# Heavy robot arm for hire

**Who needs it, and why**
- A rental firm hires out robot arms to metalworking plants for jobs of weeks to months.
- Units travel whole by truck, are set up by changing crews and get knocked about. A standing unit earns nothing.

**The product**
- A six-axis robot arm for heavy payloads, on its own stand, with a two-finger gripper.

**Targets**
- Carries 166 kg at the tool flange, gripper included, through two shifts a day.
- Reaches at least 2,350 mm from its vertical axis to the wrist centre.
- Serves stations all round it, with no dead sector, and machine tables up to 1 m high.
- Turns at 80°/s or more in the three main axes and 130°/s or more in the wrist.
- Returns to a taught point within 0.5 mm.
- The gripper moves steel parts of 25 kg, 160 to 180 mm wide, and keeps hold when air or power fails.

**Limits**
- 1,600 kg at most, complete.
- 2.5 m high at most when parked, for the truck.
- Indoors, 5 to 40 °C, with grinding dust and oil mist.
- Works behind a fence. Every axis holds its pose when power drops.
- A main axis that runs into its end of travel may only damage what can be changed on site.
- After a motor change, the axes can be zeroed on site without measuring equipment.

**It must fit**
- Tools to ISO 9409-1-125-6-M10.
- The firm's controller cabinets: 200 V servo drives, 24 V, and two cables with heavy-duty hoods, size 24 B.
- Air at 6 bar, and a plain concrete floor.

**Volume and cost**
- 400 a year.
- A middle-priced machine: hire rates are compared, but breakdowns cost more than a modest saving.

**The maker**
- A robot builder with the usual assembly, machining, fabrication and paint shops, and with foundries, forges, moulders, gear makers and drive suppliers within reach.

## Design

## What 166 kg asks of each joint

The load weighs 166 × 9.81 = 1,630 N. I take links of 1,100 mm (shoulder to elbow) and 1,225 mm (elbow to wrist), with the flange 230 mm further on. The shoulder stands 300 mm ahead of the swivel axis. With the arm 80° forward, the wrist centre reaches 300 + 1,083 + 1,241 = 2,624 mm.

There the load alone puts 1,630 × 2.55 = 4,150 N m on the shoulder. With the arm's own weight it is about 8,400 N m, an estimate. Two shifts a day mean that rated torque, not peak, must hold this.

## Layout: fold flat, stay under 1,600 kg

Upright, the arm is too tall for the truck. Parked, it leans back 56.5° and the forearm folds down beside it.

| Choice | Taken | Loses |
|---|---|---|
| Elbow drive | On the elbow axis | A parallelogram from the shoulder: it goes flat within 180°, and the elbow turns through 220° |
| Shoulder's help | Spring balancer | A counterweight 0.6 m behind the axis: 5,590 / (9.81 × 0.6) = 950 kg. A gas cylinder can leak unseen between hires |
| Wrist motors | Above the elbow | At the wrist: 33 kg × 9.81 × 1.2 m = 390 N m more on an elbow with 130 to spare |
| Cables at the swivel | Up a hollow axis | An outside loop: half a turn round the 800 mm turntable takes 1.26 m of slack each way |

The lower arm is carried on one side, so the forearm can pass it. A 400 mm pedestal puts the shoulder at 1,160 mm, above the machine tables.

## Torque, axis by axis

All reducers are cycloidal, with 1 arcmin of play and their own angular contact bearings. For the wrist axes I allow the load to sit 0.2 m off the flange's centre, so 0.305 m from the wrist centre. Shoulder and elbow are worked out with it on the flange.

| Axis | Asked, N m | Motor × ratio, after losses | Reducer, N m |
|---|---|---|---|
| Swivel | acceleration only | 22 × 175: 3,100 | 3,140 |
| Shoulder | 4,360 after balancing, at about 30° forward (estimate) | 26 × 200: 4,420 | 4,900 |
| Elbow | load 2,390 + wrist 820 + forearm 400 = 3,610 | 22 × 200: 3,740 | 4,900 |
| Roll, bend | 1,630 × 0.305 = 500 | 9.5 × 120: 930, 910 | 980 |
| Twist | 1,630 × 0.2 = 330 | 9.5 × 75, capped by the reducer: 490 | 490 |

At 3,000 rpm these ratios give 103, 90, 90, 150, 150 and 240°/s.

**Structure.** The forearm is weakest at its elbow end, 162 mm outside and 141 inside: 2.7 kN m / 178 cm³ = 15 MPa at rest. The elbow housing's throat is the hard spot, about 67 MPa by estimate, so it has a 12 mm radius and is solid between two gussets. Its fatigue, with acceleration, must still be worked out. The column's 48 M10 screws, at radius 310, see 2 × 10 kN m / (48 × 0.31 m) = 1.3 kN each.

## The balancer

Two barrels hold two nested springs each. At 80° forward they pull 37.3 kN on a 150 mm crank, which gives 5,590 N m. Near upright the crank points at the rear pivot, so the springs help on both sides. Both wires reach about 940 MPa, which needs 54SiCr6 of 1,900 MPa, shot-peened and preset.

## A swivel stop that leaves a full turn

A fixed stop and a dog would eat into the circle. Instead the dog throws a pawl from one flank of its pocket to the other, and the range is ±180° with buffers at ±181°. In a runaway the soft S355 pawl bends: 30 × 50² / 4 × 345 MPa = 6.5 kN m, which through 32° absorbs 3.6 kJ. The arm carries about 3.5 kJ (estimate) and the motor pushes on, so this may fall short: the sum must be completed, and the pawl made thicker if it does. A bent pawl is replaced.

## Three shafts through the forearm

Roll, bend and twist run on concentric shafts. The roll and bend motors are 130 mm square and stand 132 mm off the centre line. A single gear pair spanning that would run at 15.5 m/s. With an idler between 24 and 40 teeth of module 2 it is π × 0.048 × 50 = 7.5 m/s, which grease bears.

## Gripper and hoses

Each jaw presses with about 510 N. At a friction of 0.6 that holds 612 N, or 31 kg at 1 g of acceleration. An oil film can leave 0.2, or 204 N against the part's 245 N, so each finger has a steel lip that reaches 8 mm under the part. It is 32 mm wide, as one wider than the finger would strike the foot when the folded arm leans forward. At 1 g upward the lips carry 490 N. Even on one of them, 9 mm from the finger, that is 4.4 N m, or 440 N on its two M6 screws. The part's rests must leave a gap under both edges, 10 mm in, 45 mm long and 40 mm deep. Nor may they stand out past these edges, as the cranked finger's toe is 115 mm long and reaches 20 mm below the part beside it. Oily parts travel with the fingers pointing down and at 5 m/s² at most, which asks 125 N of the 204 N along the pads. One finger is cranked, so the pads open from 141 to 201 mm, and the lips to 185 mm, which lets them pass a part of 180 mm from above. A check valve on the gripper shuts the air in.

The hoses have two loops, of 1,100 and 1,000 mm, with a post on the wrist between them. A single span would have to wind through roll and twist together.

## Materials and processes at 400 a year

This volume pays for patterns but not for dies.

| Pieces | Material | Process |
|---|---|---|
| Foot | cast iron | sand cast, milled |
| Column, turntable, lower arm, wrist body and fork, balancer head | ductile iron | sand cast, milled |
| Elbow housing, forearm tube | A356, T6 | sand cast, milled |
| Motor plate, roll collar, wrist gear case, fingers | 6061-T6 | cut or turned from stock, milled |
| Pedestal, connector boxes, guards, brackets, finger lips | S235, DC01 | sawn, cut, bent, partly welded |
| Shafts, pins | 42CrMo4 | turned, ground |
| Gears | 16MnCr5 | hobbed, case-hardened, ground |
| Tool flange, gripper adapter, cable tube | C45 | turned |
| Cable bushes, spring guides | acetal | turned |

The castings need draft, core openings and 2 to 3 mm of stock on the main machined faces. Iron would make elbow and forearm 2.6 times as heavy, where the elbow has little torque left. Motors, reducers, bevel gears, bearings, connectors and the gripper without its fingers are bought.

## Cables

The trunk, 27 mm thick, rises through the swivel. 570 mm of it takes the twist: 180° / 0.57 m = 316° a metre, so its cores are fine-stranded. A sleeve then follows the arm's far side to the elbow.

## Assembly and service

1. Weld the pedestal. Join foot, column, swivel reducer and turntable in a turn-over stand, then crane them on.
2. Close the balancer in a press, jack it to length and pin it to the turntable. Fit the lower arm with its reducers and, with the arm upright, pin the balancer to its crank.
3. Add forearm and wrist, then boxes, harness, covers and gripper.

The roll and bend motors plug into gears with bearings of their own, so either comes off without opening the gear case. A pin through two reamed holes zeroes each of axes 1 to 3, and marks line up on axes 4 to 6.

## Check against the brief

- **166 kg, two shifts:** to be tested. The shoulder runs at up to 99% of its rating, with the load near the flange.
- **Reach:** met, 2,624 mm against 2,350.
- **All-round work:** met, ±180°.
- **Tables of 1 m:** met. With the fingers down, the wrist centre is at 1,000 + 40 + 480 + 230 = 1,750 mm, where the arm still reaches 2,565 mm.
- **Speed:** met as top speeds, 90°/s and 150°/s at the slowest axes. Under full load it is missed so far, as the motors' rated power gives rated torque only up to about 2,000 rpm. That is 60°/s, so near rated torque shoulder and elbow reach 80°/s only in short bursts. They need larger motors if their duty cycle, still to be worked out, asks for more.
- **0.5 mm:** not shown. 1 arcmin at full reach is 0.76 mm of play in all, from the swivel alone. It takes reducers with less play, or points approached from one side only, and then a test.
- **Gripper:** width met. 25 kg is to be tested, with oily parts on the lips and through an emergency stop, and so is the hold without air. In a power cut the gripper's valve must stay where it is, and such a valve is still to be chosen.
- **Mass:** met by estimate, about 1,440 kg against 1,600.
- **Parked height:** met, about 2.17 m against 2.5.
- **Loading it whole:** missed, until the parked centre of mass is worked out and the lifting points are placed by it.
- **Knocks:** to be tested. Steel guards stand round the elbow's motors.
- **Dust, mist, temperature:** to be tested. Lip seals close the gear rooms, but the far side of the bend axis has only its bearing's seals, and needs a lip seal if they let dust in.
- **Holding without power:** to be tested. All six motors have a spring brake, whose holding torque must still be proved under load.
- **End-of-travel crash:** to be tested, but first the energies of shoulder and elbow must be worked out. Castings stand behind their buffers, so they may need parts that yield, as the swivel has.
- **Zeroing on site:** met, pins and marks. The marks are set by eye, so taught points may then need correcting.
- **Flange, air, floor:** flange met, six M10 on a 125 mm circle. The grip of 510 N is to be confirmed at 6 bar. Eight M20 anchors are drawn, but their pull and the concrete it asks for must be worked out.
- **Cabinet:** hoods met, two inlets of size 24 B. Motors for 200 V and brakes for 24 V are to be agreed with their suppliers. The encoders also need 5 V from it, which is still to be checked.
- **Cost:** not costed, for want of suppliers' prices.

Trade-offs, some still open:
- The springs work close to their fatigue limit, so their life at two shifts must be calculated and tested. An outer one gives 31% of the pull. If it breaks, the loaded arm asks at most 4,360 + 0.31 × 5,590 = 6,090 N m, or 30.5 N m at the motor, so the shoulder's brake is rated at 45 N m.
- The gripper's hoses are wearing parts.
- The swivel's first gears run at 11 m/s in grease, so their heating needs a test.
- The lower arm's two hubs are bored in two set-ups from common datums.
- 166 kg at the tips of the long fingers would overload the shoulder, as it does from 60 / 1,630 = 0.037 m beyond the flange. This needs larger motors or a load chart that the hirer accepts.

The release waits for the open points above and for these, as the model that follows has none of this yet:
1. Draw lifting eyes, placed by the parked centre of mass, and plan the slings for loading the truck. A slipped sling would drop the machine.
2. Work out the duty cycle of shoulder and elbow, and settle their motors by it: the elbow's first, as the shoulder carries its weight, and both within what the cabinet's drives can feed.

design.py (build123d, millimetres) builds the pieces and their assembly, and ends with product, the parts list, where each made piece names the folder of its shop programs. Part 1 of 7:

FILE: design.py
"""Six-axis industrial robot, 166 kg payload, on its pedestal, with a two-finger gripper."""
import math
from collections import namedtuple
from functools import cache

from build123d import *


def polar(r, angle, at=(0, 0)):
    return at[0] + r * math.cos(math.radians(angle)), at[1] + r * math.sin(math.radians(angle))


def ring(r, count, first=0.0, at=(0, 0)):
    return [polar(r, first + 360 * k / count, at) for k in range(count)]


def grid(us, vs):
    return [(u, v) for u in us for v in vs]


def oblong(u0, u1, v0, v1, r=0):
    return [(u0, v0, r), (u1, v0, r), (u1, v1, r), (u0, v1, r)]


def square(side, r=0):
    return oblong(-side / 2, side / 2, -side / 2, side / 2, r)


def shifted(places, by):
    return [(p[0] + by[0], p[1] + by[1], *p[2:]) for p in places]


def rotated(places, angle, at=(0, 0)):
    return [(*polar(math.hypot(p[0], p[1]), math.degrees(math.atan2(p[1], p[0])) + angle, at), *p[2:]) for p in places]


def milled(d):
    return d + 0.02  # H7 for a bought h6 spigot; too large for the boring head, so finish-milled to a gauge


# Outlines are corners (u, v, radius): across X they are (y, z), across Y (x, z), across Z (x, y).
# Turned sections are corners (radius, place along the axis, corner radius); steps are (diameter, from, to).

# ---- Axes
PEDESTAL_H = 400
SHOULDER = (300, 760)  # axis 2: ahead of axis 1, above the foot
ARM_LENGTH = 1100
FOREARM_RISE = 200
FOREARM_LENGTH = 1225
HAND_LENGTH = 230
LEAN, DIP, ROLL, BEND, TWIST = 56.5, 30, -6, 44, 12  # the parked pose
SWIVEL_RANGE, LEAN_RANGE, ELBOW_RANGE = (-180, 180), (-60, 80), (-220, 0)
OVERRUN, FOLD_OVERRUN, HARD_OVERRUN = 1, 0.2, 3  # degrees from a range's end to its buffer, and to the steel behind the bumper

# ---- Shop sizes
STOCK = 3  # machining allowance on castings
LEAD = 0.8  # lead-in chamfer
PLATE_EDGE = 1  # ground off the edges of plasma-cut plate
SPOT_FACE, SPOT_DEPTH = {5: 11, 6: 13}, 1.5  # under a screw's head on a cast skin
PLAY = 0.04  # off a turned spigot or a running shaft
GRIP = 0.02  # on a shaft that is pressed in
K5 = 0.01  # on the 15 shafts, whose bearings bear no more
H6 = 0.01  # off a bought spigot, and off a journal that slides into its bearing
TIGHT = 0.08  # on what nothing but its fit holds
SQUEEZE = 0.6  # on rubber that is pushed into a hole
MILL_PLAY = 0.2  # off a milled spigot in a milled seat
SHEET, BRACKET, HEAVY_BRACKET = 3, 6, 8
PITCH = {3: 0.5, 4: 0.7, 5: 0.8, 6: 1, 8: 1.25, 10: 1.5, 12: 1.75, 16: 2, 20: 2.5}
CLEAR = {3: 3.4, 4: 4.5, 5: 5.5, 6: 6.6, 8: 9, 10: 11, 12: 13.5, 16: 17.5, 20: 22}
WIDE_HOLE, SOCKET_HOLE, GLAND_HOLE = 7, 16.5, 20.5  # for M6 in bent sheet, for M16 and M20 necks
HEAD = {3: 5.5, 4: 7, 5: 8.5, 6: 10, 8: 13, 10: 16, 12: 18, 16: 24, 20: 30}  # ISO 4762
WASHERS = {8: (8.4, 15, 1.6), 10: (10.5, 18, 1.6), 16: (17, 28, 2.5)}  # ISO 7092, 300 HV

# ---- Pedestal
FLOOR_PLATE, FLOOR_T, FLOOR_X = (310, 1200), 20, 445  # 10 beyond the legs' inner walls, for the seam
ANCHORS = [(-45, -555), (120, -410), (120, 410), (-45, 555)]
LEVELLING_HOLES = grid((40,), (-475, 475))
TUBE, TUBE_WALL, TUBE_R, LEG_X = 100, 6, 10, 350
TOP_SIDE, TOP_T = 830, 25
TOP_OPENING = 520
TOP_COVER, TOP_COVER_SCREWS = (580, 2), ring(277, 6)  # shuts the harness in from below
LEG_LENGTH, RAIL_LENGTH = PEDESTAL_H - TOP_T - FLOOR_T, 2 * LEG_X - TUBE

# ---- Bought drives. A reducer's carrier face and a motor's flange face lie on z = 0.
Reducer = namedtuple("Reducer", "length carrier body flange flange_from flange_to bore case_m case_bolts carrier_m carrier_bolts o_ring case_ring")
SWIVEL_RV = Reducer(115, 340, 380, 440, 30, 65, 122, 12, ring(205, 20, 9), 16, ring(140, 16), 220, 75)
MAIN_RV = Reducer(125, 250, 284, 325, 30, 65, 54, 12, ring(152, 20, 9), 16, [polar(105, 90 * k + a) for k in range(4) for a in (-25.5, -8.5, 8.5, 25.5)], 165, 75)
WRIST_RV = Reducer(72, 136, 152, 184, 36, 52, 64, 8, ring(84, 16), 8, ring(59, 24, 7.5), 92, 28)
HAND_RV = Reducer(62, 106, 122, 150, 18, 34, 26, 6, ring(68, 16, 11.25), 6, ring(47, 18), 60, 38)
CARRIER_SPOT = (29, 20)  # counterbore of a main carrier's screws
DRAIN_ANGLE, DRAIN_R, DRAIN_MOUTH, DRAIN_Z = 33.75, 98, 245, 156  # the swivel's grease outlet, behind the drum cover
GREASE_WAYS = {"Swivel": (14, ring(DRAIN_R, 3, DRAIN_ANGLE)), "Main": (14, ring(45, 3, 30)), "Wrist": (6, ring(40.5, 3, 30))}  # for the open rooms round the cycloid discs
Motor = namedtuple("Motor", "side flange_t length brake cap cap_d spigot shaft shaft_length m bolts o_ring socket")
BIG_MOTOR = Motor(180, 20, 250, 55, 40, 120, 114.3, 35, 55, 12, ring(100, 4, 45), 130, 46)  # power socket M40
MAIN_MOTOR = BIG_MOTOR._replace(length=210)
WRIST_MOTOR = Motor(130, 14, 195, 45, 36, 90, 110, 22, 45, 8, ring(72.5, 4, 45), 115, 28)  # power socket M23
ENCODER_SOCKET = 20  # M12
BEARINGS = {"6702": (15, 21, 4), "6802": (15, 24, 5), "6902": (15, 28, 7), "6002": (15, 32, 9), "6007": (35, 62, 14), "6808": (40, 52, 7), "6910": (50, 72, 12), "6010": (50, 80, 16), "6820": (100, 125, 13)}
TIGHT_SEATS = {size: (d - (GRIP if bore > 15 else K5), width) for size, (bore, d, width) in BEARINGS.items()}  # N6 and M6, for outer rings that are pressed in
Key = namedtuple("Key", "w h length sunk")  # DIN 6885 A
KEY_5, KEY_6, SHORT_KEY, KEY_8, KEY_10 = Key(5, 5, 12, 3), Key(6, 6, 20, 3.5), Key(6, 6, 14, 3.5), Key(8, 7, 20, 4), Key(10, 8, 36, 5)
Circlip = namedtuple("Circlip", "t groove slot lug back hole gap")  # DIN 471
CIRCLIPS = {15: Circlip(1, 14.3, 1.1, 3.6, 2.2, 1.7, 3.3), 35: Circlip(1.5, 33, 1.6, 5.6, 3.9, 2.5, 5)}
SET_SCREW = {4: 5, 6: 8, 12: 20}  # ISO 4026: thread and length
TaperPlug = namedtuple("TaperPlug", "d pitch length key key_depth")  # DIN 906: the 1:16 taper tightens in a parallel fine thread
PLUG, LARGE_PLUG = TaperPlug(8, 1, 8, 4, 4), TaperPlug(16, 1.5, 10, 8, 5)
Buffer = namedtuple("Buffer", "d height m stud")
BUFFER, SMALL_BUFFER = Buffer(40, 20, 8, 20), Buffer(30, 15, 8, 20)
Teeth = namedtuple("Teeth", "module count start end")
Mitre = namedtuple("Mitre", "module count face bore hub back key screw screw_at")
BIG_MITRE, SMALL_MITRE = Mitre(2.5, 26, 10, 35, 48, 55, KEY_6, 6, 45), Mitre(2, 20, 8, 15, 25, 30, KEY_5, 4, 25.5)
BACKLASH, INPUT_COLLAR = 0.16, (30, 40)

# ---- Grease nipple M6, DIN 71412 A
GREASE_NIPPLE_D = 6  # thread, major diameter
GREASE_NIPPLE_DEEP = 5.5  # length of the thread
GREASE_NIPPLE_AF = 7  # hexagon, across flats
GREASE_NIPPLE_BODY = 3  # height of the hexagon
GREASE_NIPPLE_ANGLE = 0  # the head's lean from the thread's axis
GREASE_NIPPLE_Z = 3  # height at which the head's axis leaves the thread's
GREASE_NIPPLE_OUT = 0  # along the head's axis to its foot
GREASE_NIPPLE_HEAD = 6.5  # diameter of the head's bead, which the coupler grips

# ---- Shoulder screw of the swivel pawl, ISO 7379
PAWL_SCREW_D = 16  # shoulder diameter, h8
PAWL_SCREW_L = 40  # shoulder length, +0.25 / 0
PAWL_SCREW_M = 12  # thread, major diameter
PAWL_SCREW_PITCH = 1.75  # thread pitch
PAWL_SCREW_B = 18  # thread length below the shoulder, neck included
PAWL_SCREW_NECK = 9.57  # neck diameter between thread and shoulder
PAWL_SCREW_NECKW = 4  # neck length, without thread
PAWL_SCREW_RELIEF = 2  # grinding relief under the head, where the shoulder doesn't guide
PAWL_SCREW_HEAD = 24  # head diameter
PAWL_SCREW_K = 10  # head height
PAWL_SCREW_HEX = 8  # hexagon socket, across flats
PAWL_SCREW_SOCKET = 6.6  # socket depth

# ---- Base: z = 0 under the foot
FOOT_SIDE, FOOT_T, FOOT_OPENING = 770, 38, 550
FOOT_BOLTS = grid((-264, 264), (-345, 345)) + grid((-345, 345), (-264, 264))
FOOT_SPOT_D, FOOT_SPOT = 40, 36
JACK_HOLES = grid((-190, 190), (-355, 355)) + grid((-350, 350), (-350, 350))
FOOT_PIN_HOLES, FOOT_EDGE_HOLE = grid((-70, 70), (-371,)), (0, 20)
RIM_R, RIM_TOP, COLUMN_SEAT, COLUMN_D = 350, 92, 82, 660
BACK_X, BACK_HALF, BACK_TOP, BACK_DRAFT = -FOOT_SIDE / 2, 235, 200, 1
LIP_R, LIP_Z, LIP_TOP = 400, 282, 298  # the turntable's lip
# The swivel's stop: a dog under the lip throws a pawl from flank to flank of its pocket, so that the range passes half a turn each way
PAWL_PIVOT, PAWL_LENGTH, PAWL_W, PAWL_HEEL_R, PAWL_HEAD_R, PAWL_T, PAWL_PLAY = (0, 60), 200, 50, 40, 15, 30, 0.5
PAWL_SWING, PAWL_BENT, PAWL_KNEE = 20, 52, 70  # degrees from upright, and the knee's distance from the pivot
PAWL_FLOOR, PAWL_WALL = BACK_X + PAWL_T + 2 * PAWL_PLAY, -338


def mirrored(side):
    return side + [(-p[0], *p[1:]) for p in side[::-1]]


def pawl_neck(play):
    """From the round heel to the shank, at 45 degrees."""
    r = PAWL_HEEL_R + play
    return [(r, r * math.tan(math.pi / 8), r), (PAWL_W / 2 + play, r * math.tan(math.pi / 8) + PAWL_HEEL_R - PAWL_W / 2, 11)]


PAWL = mirrored([(PAWL_HEEL_R, -PAWL_HEEL_R, PAWL_HEEL_R), *pawl_neck(0), (PAWL_W / 2, PAWL_KNEE + 5, 40), (PAWL_HEAD_R, PAWL_LENGTH - 20, 40), (PAWL_HEAD_R, PAWL_LENGTH + PAWL_HEAD_R, PAWL_HEAD_R)])
PAWL_SOCKET_R = PAWL_HEEL_R + MILL_PLAY / 2
PAWL_FLANK = rotated([(PAWL_SOCKET_R, -PAWL_SOCKET_R * math.tan(math.radians(45 - PAWL_SWING / 2)), PAWL_SOCKET_R), *pawl_neck(MILL_PLAY / 2), ((PAWL_W + MILL_PLAY) / 2, PAWL_KNEE, 30)], -PAWL_SWING, PAWL_PIVOT)
PAWL_POCKET = mirrored([*PAWL_FLANK, (*polar(180, 90 - PAWL_BENT, PAWL_FLANK[-1]), 11)])
PAWL_NOTCH = shifted(mirrored([(*polar(reach, 90 - PAWL_BENT, PAWL_FLANK[-1]), r) for reach, r in ((-25, 20), (180, 0))]), (0, STOCK + 1))
DOG_X, DOG_BOTTOM, DOG_BUFFER_X = (356, 382), 206, 370
DOG_BUFFER = shifted(rotated([(-PAWL_HEAD_R - SMALL_BUFFER.height, PAWL_LENGTH)], -PAWL_SWING, PAWL_PIVOT), (-polar(DOG_BUFFER_X, OVERRUN)[1], 0))[0]
DOG = mirrored([(DOG_BUFFER[0] + (z - DOG_BUFFER[1]) * math.tan(math.radians(PAWL_SWING)), z, r) for z, r in ((DOG_BOTTOM, 4), (LIP_TOP, 0))])
# Zeroing: a pin goes through a reamed hole into another across each of axes 1 to 3, and two drilled marks line up across each of axes 4 to 6
ZERO_D, ZERO_DEPTH, ZERO_BOSS, MARK_D, MARK_DEPTH = 8, 12, 26, 3, 2
SWIVEL_ZERO_ANGLE, TRIM_GAP = 145, 5
SWIVEL_ZERO, SHOULDER_ZERO, ELBOW_ZERO = polar(392, SWIVEL_ZERO_ANGLE), polar(175, -40), polar(177, 165)
RETURN_SCREWS = [(-336, 72), (-336, 148)]  # in the near wing of the foot's back
RETURN_SEATS = [round((z + STOCK) * math.tan(math.radians(BACK_DRAFT)) + SPOT_DEPTH - BACK_HALF) for _, z in RETURN_SCREWS]
TUNNEL = (-190, -90, 62)  # cable way under the column
COLUMN_FLANGE, COLUMN_NECK, CLAMP_RING_T, CLAMP_RING_BORE = 100, 556, 6, 570
COLUMN_BOLTS = ring(310, 48, 3.75)
COLUMN_RING, COLUMN_SOLE = 62, 552  # underside of the ring that carries the tilting moment, and the diameter from which the flange is faced
COLUMN_DRAINS = ring(270, 8)
SWIVEL_FACE, COLUMN_WEB, COLUMN_TOP, COLUMN_SPOT_D = 170, 142, 230, 316
PILOT = 4  # depth of a carrier's pilot
CABLE_TUBE = [(120, -8, 0), (80, 0, 215)]
CABLE_TUBE_BORE, CABLE_TUBE_BOLTS, TUBE_RING_SEAT = 70, ring(51, 4, 45), (84.8, 4)
CABLE_BUSH, CABLE_BUSH_BORE = [(CABLE_TUBE_BORE + TIGHT, -25, 0), (78, 0, 6)], 56  # keeps the wires off the tube's ends
DRUM_T, DRUM_Z, DRUM_ANGLES = 2, (60, 268), (-12, 136)
DRUM_SCREWS, DRUM_SCREW_Z = (-7.5, 37.5, 82.5, 127.5), 70
BOX_W, BOX_H, BOX_LENGTH, BOX_WALL, BOX_R, BOX_END_T = 250, 200, 185, 5, 10, 6
BOX_Y, BOX_Z = 160, 115
BOX_BOLTS = grid((-55, 55), (-15,)) + grid((-30, 30), (38,))
PANEL_SCREWS = grid((-110, 110), (-80, 0, 80))
INLETS, INLET_SCREWS = (-60, 20), grid((-16, 16), (-65, 65))  # heavy-duty bulkhead housings, size 24 B
INLET_CUT_OUT, INLET_INSERT = oblong(-17.5, 17.5, -56, 56, 3), oblong(-17, 17, -55, 55, 3)
INLET_LEVER, INLET_LEVER_PIN = [(26, 9, 6), (48, 9, 6), (60, 62, 4), (48, 66, 4), (26, 44, 10)], (37, 17)
POWER_CODE, SIGNAL_CODE, CODE_PIN = [(-12, -50), (-12, 50)], [(-12, 50), (12, 50)], (4, 20, 34)  # on the wrong inlet a hood lands on a pin before its contacts meet
EARTH_SCREW, EARTH_LUG_T = (-95, 10), 1
ROOF, ROOF_SCREWS = oblong(-305, 0, -128, 128, 4), [(-160, 0), (-160, -100), (-160, 100), (-25, -100), (-25, 100)]
SIDE_COVER, SIDE_SCREWS = oblong(-112, -12, -75, 80, 4), grid((-102, -22), (-60, 65))
OLIVE, OLIVE_SCREW = (125, 80, 80), 50
OLIVE_ON_BOX, OLIVE_ON_SPARE, SPARE_LENGTH, AIR_INLET = (-156, -12), (55, -12), 100, (78, -40)

# ---- Turntable, in the base's coordinates
DECK, DECK_R, WELL_R, WELL, MOTOR_PAD_Z = 400, 372, 272, 345, 352
SWIVEL_SEAT, GEAR_ROOF = SWIVEL_FACE + SWIVEL_RV.flange_to, 318
TURNTABLE = [(38, WELL + 10), (52, WELL + 10), (53.5, WELL - 1), (64, WELL - 3), (WELL_R, WELL - 3, 8), (WELL_R + 3, DECK, 8), (DECK_R - 2, DECK, 10), (DECK_R + 2, 304, 10),
             (LIP_R - 3, 299.5), (LIP_R - 1, 297), (LIP_R, LIP_Z), (360, LIP_Z), (356, 381), (351, 386), (295, 386), (290, 381), (286, 328), (280, 322), (233, 322), (228, 317),
             (225, SWIVEL_SEAT - STOCK), (187, SWIVEL_SEAT - STOCK), (185, GEAR_ROOF - 4), (181, GEAR_ROOF), (38, GEAR_ROOF)]
SKIRT_BOSSES, SKIRT_HOLES, BAND_ANGLES = (-100, -63, 63, 100), (335, 372), (128, 236)
SKIRT_WINDOW, DECK_PLUG = oblong(-252, -186, 344, 384, 12), (-318, -25)
SKIRT_FLAT, SKIRT_RECESS = [(350, -104), (375, -104), (375, 104), (350, 104), (367, 0)], oblong(-50, 10, 330, 370, 6)
BAND_FEET, BAND_SCREWS = ((218, 233), (234, BAND_ANGLES[1])), [polar(335, a) for a in (205, 229)]
POST, POST_X, POST_SCREWS, POST_CLAMP = [(250, DECK + BRACKET / 2), (291, DECK + BRACKET / 2), (291, 585)], (70, 214), [(142, 266), (196, 266)], (142, 555)
CENTRE_TEETH, SWIVEL_PINION = Teeth(3, 84, 290, 312), Teeth(3, 24, 38, 64)
SWIVEL_MOTOR_ANGLE = 207
PINION_WASHER = (44, MAIN_MOTOR.shaft_length + 0.5, SWIVEL_PINION.end - 0.5)  # clamps the pinion against the shaft's shoulder
PINION_SCREW = (10, 25, 22.4)  # ISO 10642: thread, length, head
TABLE_PORTS = [(0, 150), (0, -110)]  # grease goes in at one and out at the other
SWIVEL_MOTOR_AT = polar(CENTRE_TEETH.module * (CENTRE_TEETH.count + SWIVEL_PINION.count) / 2, SWIVEL_MOTOR_ANGLE)
CENTRE_BEARING, SUN_D = 320, 108
SUN_SHOULDER = CENTRE_BEARING - 1  # the reducer carries its input, so the centre bearing's outer ring floats clear of its seat's floor
TUBE_SEAL, TUBE_SEAL_Z = (80, 100, 7), 335
MOTOR_PAD, MOTOR_SEAT = shifted(square(170, 23), SWIVEL_MOTOR_AT), shifted(square(174, 25), SWIVEL_MOTOR_AT)
MOTOR_RELIEF, MOTOR_RELIEF_D = polar(91, 225, SWIVEL_MOTOR_AT), 56  # for the flange's outer corner
SHROUD_R, SHROUD_BORE, SHROUD_Y = 155, 280, -157
SHOULDER_FACE, MOTOR_WALL, WALL_STOCK, MOTOR_SPOT_D = -10, 45, 2, 244
UPRIGHT = [(85, 335), (332, 335), (336, 640), (300, 800), (150, 815, 10), (85, 815, 8)]
UPRIGHT_ROOM = [(100, 356, 8), (318, 356, 8), (318, 590, 20), (175, 625, 40), (130, 720, 40), (130, 800, 10), (100, 800, 10)]
STOP_HOLES = [(107, 766), (107, 805)]
UPRIGHT_POCKET, CHEEK_HOLES = oblong(-135, -48, 665, 798, 14), [(-15, 765), (-50, 782)]
SHROUD_RIM, OUTLET_DEPTH, SHOULDER_OUTLET = 184, 11, 125.5  # a main reducer's grease leaves through the motor's wall, between two screws
CHEEK_ROOT, CHEEK_ROOT_TOP = (78, 102), 818
BUFFER_PAD, BUFFER_PAD_Z = (84, 61), 723  # the hub's dog meets this buffer when the arm leans forward
TRUNK_POST, TRUNK_POST_LENGTH = (-33, 700), 70  # 570 of the trunk twist on the axis below it
PIVOT, PIVOT_BOSS, PIN_D = (-458, 568), 88, 40
BALANCER_Y, EYE_W = 170, 50
CHEEK_Y, FAR_CHEEK_Y, PIVOT_FACES, PIVOT_RECESS = (32, 60), (252, 274), (22, 232), (62, 50)
PIVOT_RELIEF = (42, 92)  # both eyes are bored in line from the far side, and the pin stands free beyond the boring head's reach
CHEEK = [(-355, 345), (-415, 390, 20), (-428, 455, 30), (-528, 505, 15), (-532, 600, 10), (-400, 622, 90), (-285, 752, 120), (-115, 808, 200), (95, 808), (95, 740),
         (-70, 745, 200), (-205, 715, 90), (-262, 660, 50), (-273, 520, 50), (-215, 450, 40), (-190, 335), (-280, 335), (-280, 392), (-355, 392)]
CHEEK_RIB = [(-500, 604), (-400, 622, 90), (-285, 752, 120), (-115, 808, 200), (90, 808), (90, 792), (-112, 792, 184), (-276, 738, 104), (-392, 607, 106), (-500, 588)]
CHEEK_WINDOW = [(-308, 610, 16), (-376, 525, 30), (-372, 440, 22), (-235, 440, 16), (-308, 505, 40)]
FAR_CHEEK = [(-235, 390), (-330, 455, 60), (-470, 482, 10), (-470, 522, 10), (-70, 500, 50), (-20, 390)]
FAR_LUG, FAR_LUG_Y = [(-528, 504, 10), (-414, 472, 10), (-416, 580, 20), (-458, 596, 20), (-528, 596, 10)], (204, 228)
FAR_TIE = [(-463, 488, 6), (-420, 479, 6), (-420, 514, 6), (-463, 515, 6)]
HOUSE = [(-57, 405, 8), (278, 405, 8), (278, 600, 10), (215, 618, 60), (176, 662, 60), (146, 738, 10), (85, 738, 10), (-57, 575, 14)]
HOUSE_ROOM = [(-50, 412, 6), (271, 412, 6), (271, 594, 6), (211, 612, 66), (170, 658, 66), (141, 731, 6), (88, 731, 6), (-50, 572, 8)]
HOUSE_Y, HOUSE_WALL = (-272, -159), 8
HOUSE_WINDOW = oblong(-8, 244, 450, 564, 10)
HOUSE_INLET, HOUSE_INLET_D, GROMMET_D, HOUSE_BUNDLE = (40, 500), 50, 53, 25
HOUSE_BOLTS, HOUSE_PAD = grid((135, 205), (480, 535)), (110, 230, 455, 560)
HOUSE_PANEL, HOUSE_SCREWS = oblong(-26, 262, 432, 582, 6), grid((-16, 118, 252), (441, 573))
PANEL_SOCKETS, PANEL_PLUGS, PANEL_GLANDS, PANEL_BLANK = [(12, 498), (51, 498)], [(90, 498), (129, 498)], [(194, 482), (226, 482)], (206, 535)
BATTERY_SCREWS = [(12, 612), (58, 612), (58, 660)]
BATTERY_THREAD = 12  # depth in the pack's holder
BOARD, BOARD_AT, BOARD_HOLES, STANDOFF = (140, 100, 1.6), (170, 507), grid((-64, 64), (-44, 44)), 12
ENCODER_PINS = ["+5V", "GND", "DATA{}+", "DATA{}-", "BACKUP", "GND", "SCREEN"]
TRUNK_PINS = [["5V_IN", "GND", f"DATA{n}+", f"DATA{n}-", f"DATA{n + 1}+", f"DATA{n + 1}-", "SCREEN"] for n in (1, 3, 5)]
TRUNK_D, FOOT_CLIP_AT, DECK_CLIP_AT = 27, (-24, -10), (-160, 285)
STAND, STAND_X = [(-262, DECK + BRACKET / 2), (-305, DECK + BRACKET / 2), (-305, 487), (-232, 487)], (-190, -66)
STAND_SCREWS = [(-166, -278), (-116, -278)]

# ---- Lower arm: origin on axis 2, z toward axis 3
HUB_R, HUB_RIM, HUB_BACK, HUB_CLEAR = 192, 25, 145, 328  # rim and back: from the carrier's face
HUB_FLOOR, HUB_FLOOR_D = MAIN_RV.length + 5, 264  # milled, 2.5 clear of the reducer and 3 of its input gear
ELBOW_FACE, ARM_PARTING, ARM_WALL = 60, 130, 10
ARM_ROWS = [(20, -128, 140, 85, 272), (270, -118, 120, 85, 274), (520, -107, 108, 86, 272), (770, -97, 99, 88, 262), (960, -104, 108, 90, 240)]  # z, back, front, near, far
CRANK = polar(150, 194)
FORK_SLOT, CRANK_FACE, HUB_BOSS, DATUM_D = (140, 200), 248, 257, 90
CRANK_PLATE = [(126, 60), (100, -48, 25), (-165, -92, 40), (-205, -25, 40), (-112, 150), (-112, 230), (110, 230)]
SLOT = [(-260, -220), (220, -220), (220, 25), (60, 25, 30), (-40, 175, 40), (-260, 260)]
CRANK_RECESS = [(-260, -220), (108, -220), (108, 112, 6), (62, 182, 10), (-260, 182)]
DISH_TOP, DISH_BOSS, EAR_ANGLE, STOP_ANGLES, STOP_R = 230, 228, 33, (176, 232), (218, 250)
EAR = [(*polar(r, EAR_ANGLE + a, (0, ARM_LENGTH)), corner) for r, a, corner in ((180, -22, 0), (248, -6, 12), (248, 6, 12), (180, 22, 0))]
EAR_POCKET = [(*polar(r, EAR_ANGLE + a, (0, ARM_LENGTH)), 7) for r, a in ((198, -13), (234, -5), (234, 5), (198, 13))]
SEAT_ANGLES = [STOP_ANGLES[0] + 8 + 10.5 * k for k in range(5)]
STOP_SEATS = [polar(STOP_R[0], a, (0, ARM_LENGTH)) for a in SEAT_ANGLES]
SEAT_HOLES = [polar(238, a + side, (0, ARM_LENGTH)) for a in SEAT_ANGLES for side in (-3.5, 3.5)]
SEAT_FACE, SEAT_D, SEAT_DEPTH = ELBOW_FACE + HUB_RIM + 1, 36, 8
ELBOW_BUFFER = (226, 108)  # on the stop seat's end: radius and y
EAR_HOLES, HEAD_NIPPLE, HUB_INLET = [polar(218, EAR_ANGLE + a, (0, ARM_LENGTH)) for a in (-4, 4)], (143, 182), (102, -66)
HUB_INLET_FACE = SHOULDER_FACE + HUB_BACK
HEAD_HOLES = [polar(177, a, (0, ARM_LENGTH)) for a in (*range(110, 251, 10), 215, 245)]
CLAMP_AT, CLAMP_PAD, CLAMP_LENGTH, SLEEVE = (-15, 475), 280, 150, 72
CLAMP_SEAT, CLAMP_SCREWS = shifted(oblong(-76, 76, -88, 88, 14), CLAMP_AT), grid((-58, 58), (-57, -19, 19, 57))
BUMPER_AT, BUMPER_FACE, BUMPER_WEDGE, BUMPER_SCREWS = (94, 322), -124, [(50, 42), (-50, 12)], [(0, -30), (0, 30)]
LEDGE_TOP = rotated([(BUMPER_FACE - height, BUMPER_AT[1] + along) for along, height in BUMPER_WEDGE], OVERRUN - LEAN_RANGE[0], SHOULDER)
LEDGE, LEDGE_Y = [*LEDGE_TOP, (LEDGE_TOP[1][0], 748, 6), (LEDGE_TOP[0][0], 752, 6)], 91  # on the cheek's far side, for the bumper
STOP_FACE, STOP_T, STOP_SPOT = 80, 50, 15
STOP_PAD = [(-42, 180), (-56, 226, 10), (40, 244, 20), (48, 282, 10), (104, 282, 10), (108, 150)]
HEEL_R, HEEL_ANGLES, HEEL_SCREWS = (194, 230), (80, 106), [polar(212, a) for a in (85, 95)]
HEEL_END = rotated(shifted(oblong(0, 150, 700, CHEEK_ROOT_TOP), (-SHOULDER[0], -SHOULDER[1])), LEAN_RANGE[0] - HARD_OVERRUN)
HUB_DOG_TIP, HUB_DOG_FLAT, HUB_DOG_Y, HUB_DOG_DRAFT = -228, -227, 45, 0.9  # the gate is milled off its tip
HUB_DOG = [((SHOULDER[1] + BUFFER.height - HUB_DOG_DRAFT - BUFFER_PAD_Z + polar(z, LEAN_RANGE[1] + OVERRUN)[0]) / math.sin(math.radians(LEAN_RANGE[1] + OVERRUN)), z, r)
           for z, r in ((-175, 0), (HUB_DOG_TIP, 4))] + [(60, HUB_DOG_TIP, 10), (100, -150)]

# ---- Balancer: origin on its pivot, x toward the crank pin
BARREL_D, BARREL_WALL, BARREL_LENGTH, BARREL_Z = 140, 6, 384, 78
BARREL_FLANGE, BARREL_FLANGE_T, BARREL_BOLTS = 150, 15, grid((-61, 61), (-61, 61))
END_PLATE, REAR_PLATE, FRONT_PLATE_T = oblong(-75, 75, -153, 153, 14), (48, 70), 25
BARREL_END = REAR_PLATE[1] + BARREL_LENGTH + 2 * BARREL_FLANGE_T
ROD_D, ROD_LENGTH, ROD_THREAD, YOKE_BACK, YOKE_T = 35, 448, 34, 80, 32
YOKE = [(-YOKE_BACK, -102, 3), (YOKE_T - YOKE_BACK, -102, 3), (YOKE_T - YOKE_BACK, -44, 12), (38, -36, 34), (38, 36, 34), (YOKE_T - YOKE_BACK, 44, 12), (YOKE_T - YOKE_BACK, 102, 3), (-YOKE_BACK, 102, 3)]
SPRING_PLATE = [(126, -28, -12), (48, -12, 8)]  # z = 0 on the rod's end
SPRING_GUIDE = [(88, 0, 4), (59, 4, 200)]  # keeps the inner spring from bowing
GUIDE_BUSH = [(59, -20, 0), (45 + TIGHT, 0, 13)]
WIPER, ROD_GREASE = (ROD_D, 45, 7), 15.5  # a ring of grease lies between bush and wiper
JACK_SCREWS = grid((-45, 45), (-BARREL_Z, BARREL_Z))  # run in against the spring plates, they hold the eyes at their distance with the arm upright
Spring = namedtuple("Spring", "wire outer coils free seat hand")
SPRING_WIRE = "tempered chrome-silicon wire 54SiCr6, 1900 MPa"
OUTER_SPRING, INNER_SPRING = Spring(16, 124, 11.5, 505, 0, "right"), Spring(12, 86, 16, 465, SPRING_GUIDE[0][2], "left")
EYE_BUSH = (PIN_D, 44, EYE_W)
PIN_HEAD, PIN_SCREWS, CRANK_PIN_END, PIVOT_PIN_END = (72, 6), [(-28, 0), (28, 0)], 126, 52

# ---- Elbow and forearm: origin on axis 3, x along the forearm
LINE = (0, FOREARM_RISE)
# Roll and bend each go from a small motor gear over an idler to their wheel, so that the teeth run at 7.5 m/s at most, which grease bears
BEND_GEAR, BEND_IDLER, BEND_WHEEL = [Teeth(2, count, 177, 193) for count in (24, 34, 40)]
ROLL_GEAR, ROLL_IDLER, ROLL_WHEEL = [teeth._replace(start=203, end=221) for teeth in (BEND_GEAR, BEND_IDLER, BEND_WHEEL)]
IDLER_STEP = ROLL_WHEEL.module * (ROLL_WHEEL.count + ROLL_IDLER.count) / 2
MOTOR_STEP = IDLER_STEP + ROLL_GEAR.module * (ROLL_IDLER.count + ROLL_GEAR.count) / 2
IDLERS_AT, IDLER_BEARINGS, IDLER_LIP = [(0, FOREARM_RISE + IDLER_STEP), (-IDLER_STEP, FOREARM_RISE)], (112, 228), 28
ROLL_MOTOR_AT, BEND_MOTOR_AT = (0, FOREARM_RISE + MOTOR_STEP), (-MOTOR_STEP, FOREARM_RISE)
MOTOR_FACE, CASE_FACE, CASE_FLOOR, CASE_FRONT, NOSE_FACE = 100, 120, 228, 240, 282
GEAR_CASE = [(-214, 121, 14), (81, 121, 14), (81, 413, 14), (-81, 413, 14), (-81, 282, 14), (-214, 282, 14)]
CASE_SCREWS = [(72, 137), (72, 266), (72, 396), (-72, 396), (-205, 137), (-205, 264), (-73, 274), (-66, 128)]
ELBOW_SHROUD_Y, ELBOW_TOP = -25, 120
ELBOW_WEB = [(40, -140), (128, -86, 60), (274, 96, 10), (274, 130), (60, 130)]
GUSSET, GUSSET_Y = [(150, -48), (266, 100, 10), (266, 200), (88, 200), (88, 122), (150, 58, 110)], [(-48, -18), (44, 76)]
GUSSET_ROOT = [(140, ELBOW_FACE), (140, ELBOW_FACE + PILOT), (148, ELBOW_FACE + PILOT, 6), (148, GUSSET_Y[1][1]), (156, GUSSET_Y[1][1]), (156, ELBOW_FACE)]
GUSSET_ROOT_ANGLES = (-15, 60)
# The forearm's moment pulls on the corner between the reducer's wall and the gear case, which is a round throat, solid from gusset to gusset
THROAT_R, THROAT_WEB = 12, [(148, 20), (148, 125), (90, 125), (90, 115)]
THROAT = [(-200, ELBOW_TOP), (70, ELBOW_TOP), (MOTOR_FACE, ELBOW_TOP - THROAT_R, 30), (CASE_FACE, ELBOW_TOP - THROAT_R, THROAT_R), (CASE_FACE, FOREARM_RISE), (-200, FOREARM_RISE)]
CASE_DOWELS, CASE_DOWEL = [(55, 266), (-66, 145)], (6, 24)
COUPLING_SCREW, MOTOR_RECESS = 160, 6
GEAR_BEARINGS, GEAR_FLOAT, GEAR_LIP, GEAR_BOSS = (113, 224), 0.2, 48, 76  # each motor gear runs in the motor plate and in the case's floor
ELBOW_OUTLET, OUTLET_BOSS = 234.5, [(150, -26), (182, -13, 3), (182, 13, 3), (150, 26)]
ELBOW_DOG = rotated([(200, -BUFFER.height, 3), (250, -BUFFER.height, 6)], STOP_ANGLES[0] + LEAN + DIP + ELBOW_RANGE[0] - OVERRUN) + [(230, 150, 6), (230, 104, 6), (172, 104, 3)]
ELBOW_DOG_Y = 126
GEAR_ROOM_R, GEAR_WAY = 71.5, 44  # round each motor's axis, and half the width between them
CASE_PAD, CASE_PAD_TOP, CASE_HOLES = oblong(CASE_FACE + 4, 205, -64, 64, 8), GEAR_CASE[2][1] + 6, [(165, 393), (210, 393)]
CASE_PORTS = [((COUPLING_SCREW, 0), CASE_PAD_TOP, 1), ((205, -MOTOR_STEP), GEAR_CASE[0][1], -1)]
WING, WING_FACE, LUG_FACE = oblong(-245, 10, -12, 128, 10), 148, -208
ROLL_BEARING, NOSE_PILOT, NOSE_BOLTS = 245, 150, ring(93, 12, 15)
ROLL_FLOAT = 1  # behind the roll bearing's outer ring, so that the wave spring bears on the shafts and not on the seat's floor
COLLAR_FACE, ROLL_FACE, COLLAR_BORE, COLLAR_BOLTS = 905, 990, 185, ring(100, 16, 11.25)
TUBE_FLANGES, NOSE_WALL = (NOSE_FACE + 18, COLLAR_FACE - 16), 264
WASHER_SEATS, WASHER_STOCK = (83.5, 92), 2  # the radii from which the flanges' backs are faced
ROLL_SEAL, BULKHEAD = (50, 72, 8), (30, COLLAR_FACE - 10)  # they shut the roll reducer's grease in
ROLL_RETAINER, ROLL_RETAINER_SCREWS, WAVE_SPRING = (70, 112), ring(49, 4, 45), (71, 79, 3)
FOREARM = [(70, NOSE_FACE - 7), (104, NOSE_FACE - 7), (104, TUBE_FLANGES[0] + WASHER_STOCK, 2), (81, TUBE_FLANGES[0] + WASHER_STOCK, 2), (84, 420, 400), (76, 600, 400), (76, 795, 6), (80, 803, 6),
           (80, 850, 20), (89, 876, 10), (89, TUBE_FLANGES[1] - WASHER_STOCK, 2), (109, TUBE_FLANGES[1] - WASHER_STOCK, 2), (109, COLLAR_FACE + 7), (BULKHEAD[0], COLLAR_FACE + 7), BULKHEAD,
           (74, BULKHEAD[1], 8), (66, 830, 60), (66, 600, 400), (73, 420, 400)]
# Folded, a pad under the forearm meets the buffer of the stop block on the lower arm
FOLD_PAD, FOLD_PAD_Z, FOLD_ANGLE = (850, 58), -74, -LEAN - DIP - ELBOW_RANGE[1] - FOLD_OVERRUN
STOP_BLOCK = [(-22, -114, 10), (48, -114, 10), (48, -54, 10), (18, 0, 3), (-22, 0, 3)]
STOP_BLOCK_AT, STOP_SCREWS = (FOLD_PAD[0], FOREARM_RISE + FOLD_PAD_Z - SMALL_BUFFER.height), [(-4, -86), (30, -86)]
STOP_THREADS = rotated(shifted(STOP_SCREWS, STOP_BLOCK_AT), FOLD_ANGLE, (0, ARM_LENGTH)) + HEEL_SCREWS
FOREARM_BOSSES, BOSS_FACE = [(455, 180), (655, 180), (665, 235)], 88
FOREARM_TOP_BOSSES, VALVE_BOSSES = [(335, 0), (405, 0), (560, 0)], [(560, 225), (660, 225)]
VALVE_BOX, HOSE_BOSS, HOSE_D = (540, 680, 238, 335), (825, FOREARM_RISE), 19
HOSE_STANDOFF = TRUNK_POST_LENGTH  # lifts the gripper's hoses clear of the collar; set with thread locker
COLLAR = [(109, COLLAR_FACE), (109, 930), (101, 934), (101, 957), (99.5, 958), (99.5, 970), (97, 974), (90, 976), (86, 984)]
COLLAR_PORTS = (0, 918)  # grease inlet above, drain below
ROLL_SHAFT, BEND_SHAFT, TWIST_SHAFT = (50, 39, 220, 950), (35, 22, 172, FOREARM_LENGTH - 31), (15, 0, 149, FOREARM_LENGTH - 15)  # journal, bore, from, to
STEADIES = (620, 1040)  # the first keeps the twist shaft from whirling, the second takes the moment of its overhung bevel gear
STEADY_CUP_D, STEADY_CUP_LIP = BEND_SHAFT[1] + SQUEEZE / 2, (20.2, 1)  # rubber round these bearings takes up the tolerance and bow of the tube's bore
BEND_BEARINGS, TWIST_BEARINGS = (ROLL_WHEEL.start, FOREARM_LENGTH - BIG_MITRE.back - BEARINGS["6007"][2]), (BEND_SHAFT[2], BEND_SHAFT[3] - BEARINGS["6902"][2])
# Each shaft takes its tight rings on the bench, over short seats, and slides into the rest: diameters and where each ends
ROLL_STEPS = [(50 + GRIP, ROLL_BEARING + BEARINGS["6010"][2]), (54, BULKHEAD[1] - 3), (50, ROLL_SHAFT[3])]
BEND_STEPS = [(35 - H6, 220), (37, BEND_BEARINGS[1]), (35 + GRIP, BEND_SHAFT[3])]
TWIST_STEPS = [(15 - H6, 180), *[land for x in STEADIES for land in ((14.9, x - 3), (15 + K5, x + 7))], (14.9, TWIST_BEARINGS[1] - 3), (15 + K5, TWIST_SHAFT[3])]
BEND_WHEEL_BORE = BEND_STEPS[0][0] - GRIP
SHIM = (15, 18, 1)
LOW_GUARD, LOW_GUARD_Z = [(LUG_FACE - BRACKET / 2, 56), (LUG_FACE - BRACKET / 2, -252), (-181, -282), (WING_FACE + BRACKET / 2, -282), (WING_FACE + BRACKET / 2, -205)], (-12, 82)
MID_GUARD, MID_GUARD_Z = [(-141, 40), (-141, -186), (-109, -218), (120, -218)], (172, 238)
TOP_GUARD, TOP_LEG, TOP_GUARD_Z = [(-157, 75), (-157, -98), (-127, -128), (240, -128)], [(232, 87), (-151, 87), (-151, 40)], (306, 378)
GUARD_HOLE = (38, 28)
GUARD_LINK, GUARD_LINK_X, GUARD_LINK_SCREWS = [(-223.5, 208), (-223.5, 285), (-132.5, 325), (-132.5, 362)], (60, 88), [(74, 226), (74, 349)]
LUG_SCREWS, WING_SCREWS, CARRIER_SCREWS = [(36, 12), (36, 58)], [(-228, 12), (-228, 58)], grid((-150, -110), (12, 90))
MID_SCREWS, TOP_SCREWS = [(110, 183), (110, 227)], [(150, 364), (210, 364)]
CABLE_PLATE, CABLE_PLATE_Z = [(124, -215.5), (CASE_FRONT + 2, -215.5), (CASE_FRONT + 2, -110)], (130, 282)
CABLE_PLATE_SCREWS = [(190, 142), (190, 260)]
CARRIER, CARRIER_Z = [(WING_FACE + BRACKET / 2, -92), (WING_FACE + BRACKET / 2, -181), (348, -181)], (-80, 118)
CARRIER_NOTCH = (222, -12)
SMALL_BOX, SMALL_BOXES = (124, 90, 92), [(266, 74), (290, -17)]
SMALL_BOX_BOLTS, SMALL_LID_SCREWS = [(-30, 0), (30, 0)], grid((-54, 54), (-37, 37))

SMALL_BOX_WAY = (SMALL_BOXES[0][0] - SMALL_BOXES[1][0]) / 2  # the wires' way from box to box
LID_EARTH = (-21, 7)
OLIVE_ON_CARRIER = (285, -68)
OUTRIGGER, OUTRIGGER_X, OUTRIGGER_PAD, OUTRIGGER_SCREWS = [(88, 298), (88, 203), (398, 203)], (184, 240), 84, grid((198, 222), (252, 280))
RING_CLAMP_LENGTH, RING_CLAMP_SCREWS, OUTRIGGER_CLAMP = 56, grid((-58, 58), (-15, 15)), (212, 325)

# ---- Wrist: origin on the wrist centre, x toward the tool
NECK_FACE, NECK_SCREWS, HEAD_FRONT, HEAD_BORE = ROLL_FACE - FOREARM_LENGTH, -190, 45, 70
BEND_FACE, HEAD_FLANGE, HEAD_SIDE, HEAD_R = -44, -33, 50, 48
NECK = [(28.5, NECK_FACE - PILOT - STOCK), (79, NECK_FACE - PILOT - STOCK), (78, -218, 8), (69, NECK_SCREWS, 2), (50, NECK_SCREWS, 2), (44, -120, 200), (46, -50, 100), (46, HEAD_FRONT),
        (33, HEAD_FRONT), (33, -53), (28.5, -53)]
NECK_BOLTS = WRIST_RV.carrier_bolts
HEAD_BOLTS = [p for p in WRIST_RV.carrier_bolts if p[0] > 53 or abs(p[1]) > 53]
HEAD_SPOT_D, HEAD_SEAT = 14, -35.5  # their heads sit on spot faces, below the scoop that the front bore takes out of the flange
SPUR = Teeth(2, 28, 72, 86)
IDLER_X = SPUR.module * SPUR.count
CROSS_X, TWIST_FACE = 2 * IDLER_X, 212
NOSE_ROOM, NOSE_FLOOR, NOSE_PORT = oblong(-45, 26, -26, 26, 25), 88, (154, 0)
NECK_PORT, NECK_PORT_R, NECK_ROOM = (-150, 0), 46, (88, 3)  # a relief in each carrier's seat joins its grease ways to the wrist body's room
FORK_PORT, FORK_PORT_Y = (111, -12), -90
COLLAR_MARK, NECK_MARK, HEAD_MARK, SIDE_MARK, NOSE_MARK, TOOL_MARK = (964, 99.5), (-230, 78.5), (44, HEAD_R), (58, 59), (172, 75), (-14, 80)  # place along the axis, radius
FORK_R, FORK_Y, NOSE_R = 106, (-96, -50), 75
SIDE_FACE, SIDE_FLOOR, SIDE_TOP, SIDE_R, SIDE_ROOM_R, SIDE_COVER_T = 52, 68, 92, 59, 46, 5
SIDE_SPIGOT, SIDE_SHOULDER, SIDE_SPIGOT_END, CROSS_BEARINGS = 50, 56, 33, (36, 59)
SIDE_FRONT, SIDE_BOLTS = 157, grid((106,), (-37.5, 37.5)) + grid((136,), (-29, 29))
SIDE_SCREW_R, SIDE_SCREW_X, SIDE_COVER_FACE = 52.5, (43, 86, 129), SIDE_TOP + SIDE_COVER_T
SIDE_COVER_SCREWS = [polar(SIDE_SCREW_R, a) for a in range(90, 271, 45)] + grid(SIDE_SCREW_X, (-SIDE_SCREW_R, SIDE_SCREW_R)) + grid((SIDE_FRONT - 6.5,), (-20, 20))
# A post on the gear cover holds the gripper's hoses between the wrist's axes: the loop before it takes roll and bend
HOSE_POST_X = SIDE_SCREW_X[:2]
HOSE_POST_SCREWS = grid(HOSE_POST_X, (SIDE_SCREW_R,))  # two of the cover's own holes
HOSE_POST_FACE, HOSE_POST_TIP, HOSE_POST_EDGE = 12, SIDE_COVER_FACE + 50, 9
HOSE_POST = [(SIDE_COVER_FACE + BRACKET / 2, SIDE_SCREW_R + HOSE_POST_EDGE), *[(y, HOSE_POST_FACE + BRACKET / 2) for y in (SIDE_COVER_FACE + BRACKET / 2, HOSE_POST_TIP)]]
HOSE_POST_CLIP = (sum(HOSE_POST_X) / 2, HOSE_POST_TIP - HOSE_POST_EDGE)
ROLL_LOOP, TWIST_LOOP = 1100, 1000  # free from clip to clip: each allows a full turn both ways, and the first is too short to slip over the wrist's head
CROSS_SHAFT = [(15 + K5, 15, 30), (19, 30, 36), (15 + K5, 36, 89)]
BEND_STUB = [(35 + K5, 31, 55), (56, 55, 59), (50.1, 59, 112)]
IDLER_PIN = [(24 + GRIP, 56, SIDE_FLOOR), (19, SIDE_FLOOR, 75), (15 + K5, 75, 87)]
SIDE_RETAINER, SIDE_RETAINER_SCREWS = oblong(-26, CROSS_X + 26, -29, 29, 28), grid((IDLER_X / 2, 1.5 * IDLER_X), (-23, 23))
SIDE_PORTS = [((28, 80), 1), ((107, 80), -1)]  # the spur gears' grease goes in above and out below
ROUND_COVER = [(0, 29), (72, 29), (76, 25), (77, 14), (91, 14), (93, 12), (93, 0), (76 + LEAD, 0), (76, LEAD), (76, 9), (73, 9), (73, 21), (0, 21)]
ROUND_COVER_RELIEF = (15, 72, 21, 24)  # radii and levels of the room round the plug's boss
TOOL_D, TOOL_PILOT, TOOL_BOLTS, TOOL_DOWEL = 160, 80, ring(62.5, 6, 30), (62.5, 0)  # ISO 9409-1-125-6-M10
TOOL_SPOT = (10.5, 8)  # counterbore of the flange's own screws

# ---- Gripper: origin on the tool face, z away from it, the jaws run along y
ADAPTER_T, GRIPPER, GRIPPER_BOLTS = 22, (130, 200, 125), grid((-50, 50), (-48, 48))
GRIPPER_CLIP = (-70, 75)
GRIPPER_DOWEL_ANGLE, DIAMOND_LAND = 120, 2  # a round dowel locates the gripper, and a diamond pin clocks it
GRIPPER_DOWELS, GRIPPER_DOWEL, GRIPPER_DOWEL_SUNK = ring(55, 2, GRIPPER_DOWEL_ANGLE), (8, 24), 14
LOCK_VALVE, LOCK_VALVE_T, LOCK_VALVE_SCREWS = oblong(10, 60, 40, 80, 3), 20, [(22, 48), (22, 72)]
JAW_Y = (33, 38, 63)  # a jaw's middle: shut, parked, open
JAW_HALF, JAW_SLIDE = 30, (-131, 34)  # the jaws' slides pass each other, so that each is guided over 165
TANG, FINGER_T, FINGER_ROOT, FINGER_TIP, FINGER_CRANK, FINGER_BACK = 20, 40, 155, 510, 115, 151
CRANKED_FINGER = [(-20, FINGER_ROOT, 4), (20, FINGER_ROOT, 4), (20, 195, 20), (FINGER_BACK, 253, 40), (FINGER_BACK, 475, 6), (FINGER_CRANK, 475, 6), (FINGER_CRANK, 285, 20), (-20, 228, 25)]
FINGER_BOLTS, TOE_SCREWS = [(0, 172), (0, 204)], [(-10, 455), (10, 455)]
CENTRING_D, CENTRING_IN_JAW, CENTRING_IN_FINGER = 18, 4, 8  # sleeves round the screws carry the grip's moment
TOE, TOE_T = [(-20, 437, 5), (45, 454, 30), (95, 454, 16), (95, 500, 18), (-20, 500, 5)], 10
PAD, PAD_T, PAD_Z = oblong(-18, 18, -13, 13, 3), 5, 462
# A lip below each pad reaches 8 under the part, as oil can take the pads' friction; open, the lips pass a part of 180 from above
FINGER_LIP, FINGER_LIP_T, FINGER_LIP_Z = oblong(-16, 16, -10, 10, 3), PAD_T + 8, 490  # narrower than the finger
FINGER_LIP_SCREWS, FINGER_LIP_SEAT = [(-8, 0), (8, 0)], 6


# ======== Features. Each works on the BuildPart that is open.
ADD, CUT, KEEP = Mode.ADD, Mode.SUBTRACT, Mode.INTERSECT
WAY = {"X": Vector(1, 0, 0), "Y": Vector(0, 1, 0), "Z": Vector(0, 0, 1)}
ORIGIN = [(0, 0)]


def point(axis, at, t):
    return Vector({"X": (t, at[0], at[1]), "Y": (at[0], t, at[1]), "Z": (at[0], at[1], t)}[axis])


def plane(axis, at=(0, 0), t=0.0, way=1):
    """The plane across an axis at t, looking along it (way 1) or back (-1)."""
    return Plane(point(axis, at, t), x_dir=WAY["Y" if axis == "X" else "X"], z_dir=WAY[axis] * way)


def corners(outline):
    """Each corner as the start, middle and end of its arc; a sharp one three times the same."""
    found = []
    for before, here, after in zip(outline[-1:] + outline[:-1], outline, outline[1:] + outline[:1]):
        p, r = Vector(*here[:2]), here[2] if len(here) > 2 else 0
        a, b = (Vector(*before[:2]) - p).normalized(), (Vector(*after[:2]) - p).normalized()
        half = math.acos(max(-1, min(1, a.dot(b)))) / 2
        found.append((p + a * (r / math.tan(half)), p + (a + b).normalized() * (r / math.sin(half) - r), p + b * (r / math.tan(half))) if r else (p, p, p))
    return found


def sketch(outline, place):
    """The face within an outline; place turns (u, v) into a point."""
    arcs, edges = [[place((p.X, p.Y)) for p in arc] for arc in corners(outline)], []
    for (start, middle, end), following in zip(arcs, arcs[1:] + arcs[:1]):
        if (end - start).length > 1e-6:
            edges.append(Edge.make_three_point_arc(start, middle, end))
        if (following[0] - end).length > 1e-6:
            edges.append(Edge.make_line(end, following[0]))
    return Face(Wire(edges))


def prism(axis, outline, start, end, mode=ADD, draft=0, edge=0, both=False):
    """An outline extruded from start to end, narrowing by its draft, with its far edge (or both) rounded."""
    way = WAY[axis] * math.copysign(1, end - start)
    face = sketch(outline, lambda p: point(axis, p, start))
    if face.normal_at().dot(way) < 0:
        face = sketch(outline[::-1], lambda p: point(axis, p, start))
    with BuildPart() as block:
        extrude(face, abs(end - start), taper=draft)
        if edge:
            rims = block.edges().group_by(Axis((0, 0, 0), way))
            fillet(rims[-1] + rims[0] if both else rims[-1], edge)
    add(block.part, mode=mode)


def turned(axis, section, places=ORIGIN, mode=ADD, angles=(0, 360)):
    """A section revolved about the axis at each place."""
    face = sketch(section, lambda p: point(axis, polar(p[0], angles[0]), p[1]))
    with BuildPart() as round_body:
        revolve(face, Axis((0, 0, 0), WAY[axis] * (-1 if axis == "Y" else 1)), angles[1] - angles[0])
    with Locations(*[point(axis, at, 0) for at in places]):
        add(round_body.part, mode=mode)


def rod(axis, d, start, end, places=ORIGIN, mode=ADD):
    with Locations(*[plane(axis, at, (start + end) / 2).location for at in places]):
        Cylinder(d / 2, abs(end - start), mode=mode)


def boss(axis, d, root, top, places=ORIGIN):
    """A cast boss with draft, d across its top."""
    turned(axis, [(0, root), (d / 2 + abs(top - root) / 25, root), (d / 2, top), (0, top)], places)


def holes(axis, d, start, end, places=ORIGIN):
    rod(axis, d, start, end, places, CUT)


def seat(axis, d, mouth, floor, places=ORIGIN):
    """A bore with a lead-in at its mouth."""
    lead = math.copysign(LEAD, floor - mouth)
    turned(axis, [(0, mouth), (d / 2 + LEAD, mouth), (d / 2, mouth + lead), (d / 2, floor), (0, floor)], places, CUT)


def spot_face(axis, m, floor, way, places):
    """A flat seat for a screw's head, which looks the given way."""
    holes(axis, SPOT_FACE[m], floor, floor + way * 2 * SPOT_DEPTH, places)


def tapped(axis, m, mouth, end, places=ORIGIN):
    """Blind threads from mouth to end; the tap drill goes two pitches further."""
    core, floor = round(m - PITCH[m] + 0.01, 1) / 2, end + math.copysign(2 * PITCH[m], end - mouth)
    turned(axis, [(0, mouth), (m / 2, mouth), (m / 2, end), (core, end), (core, floor), (0, floor)], places, CUT)


def swung(angle, feature, *sizes, mode=ADD, **more):
    """A feature drawn on +X, turned about Z."""
    with BuildPart() as one:
        feature(*sizes, **more)
    add(one.part.rotate(Axis.Z, angle), mode=mode)


def tipped(angle, at, feature, *sizes, mode=ADD, **more):
    """A feature drawn on +X, turned about Y toward +Z and moved to a place."""
    with BuildPart() as one:
        feature(*sizes, **more)
    add(Pos(point("Y", at, 0)) * Rot(0, -angle, 0) * one.part, mode=mode)


def drilling(axis, m, mouth, thread_end, end, places, pitch=None):
    """What a tap drill and its tap take away."""
    core = round(m - (pitch or PITCH[m]) + 0.01, 1) / 2
    turned(axis, [(0, mouth), (m / 2, mouth), (m / 2, thread_end), (core, thread_end), (core, end), (0, end + math.copysign(0.6 * core, end - mouth))], places)


def zero_hole(axis, mouth, way, at):
    holes(axis, ZERO_D, mouth, mouth + way * ZERO_DEPTH, [at])
    holes(axis, ZERO_D - 0.3, mouth, mouth + way * (ZERO_DEPTH + 2.5), [at])


def mark(axis, at, r):
    turned(axis, [(0, r + 1), (MARK_D / 2, r + 1), (MARK_D / 2, r - MARK_DEPTH), (0, r - MARK_DEPTH - 0.3 * MARK_D)], [at], CUT)


def radial_thread(m, mouth, end, heights):
    core = round(m - PITCH[m] + 0.01, 1)
    rod("X", m, mouth, end, [(0, z) for z in heights])
    rod("X", core, end, end - 2 * PITCH[m], [(0, z) for z in heights])


def chained(start, lands):
    """Steps from diameters and the places where each ends."""
    return [(d, begin, end) for (d, end), begin in zip(lands, [start] + [end for _, end in lands])]
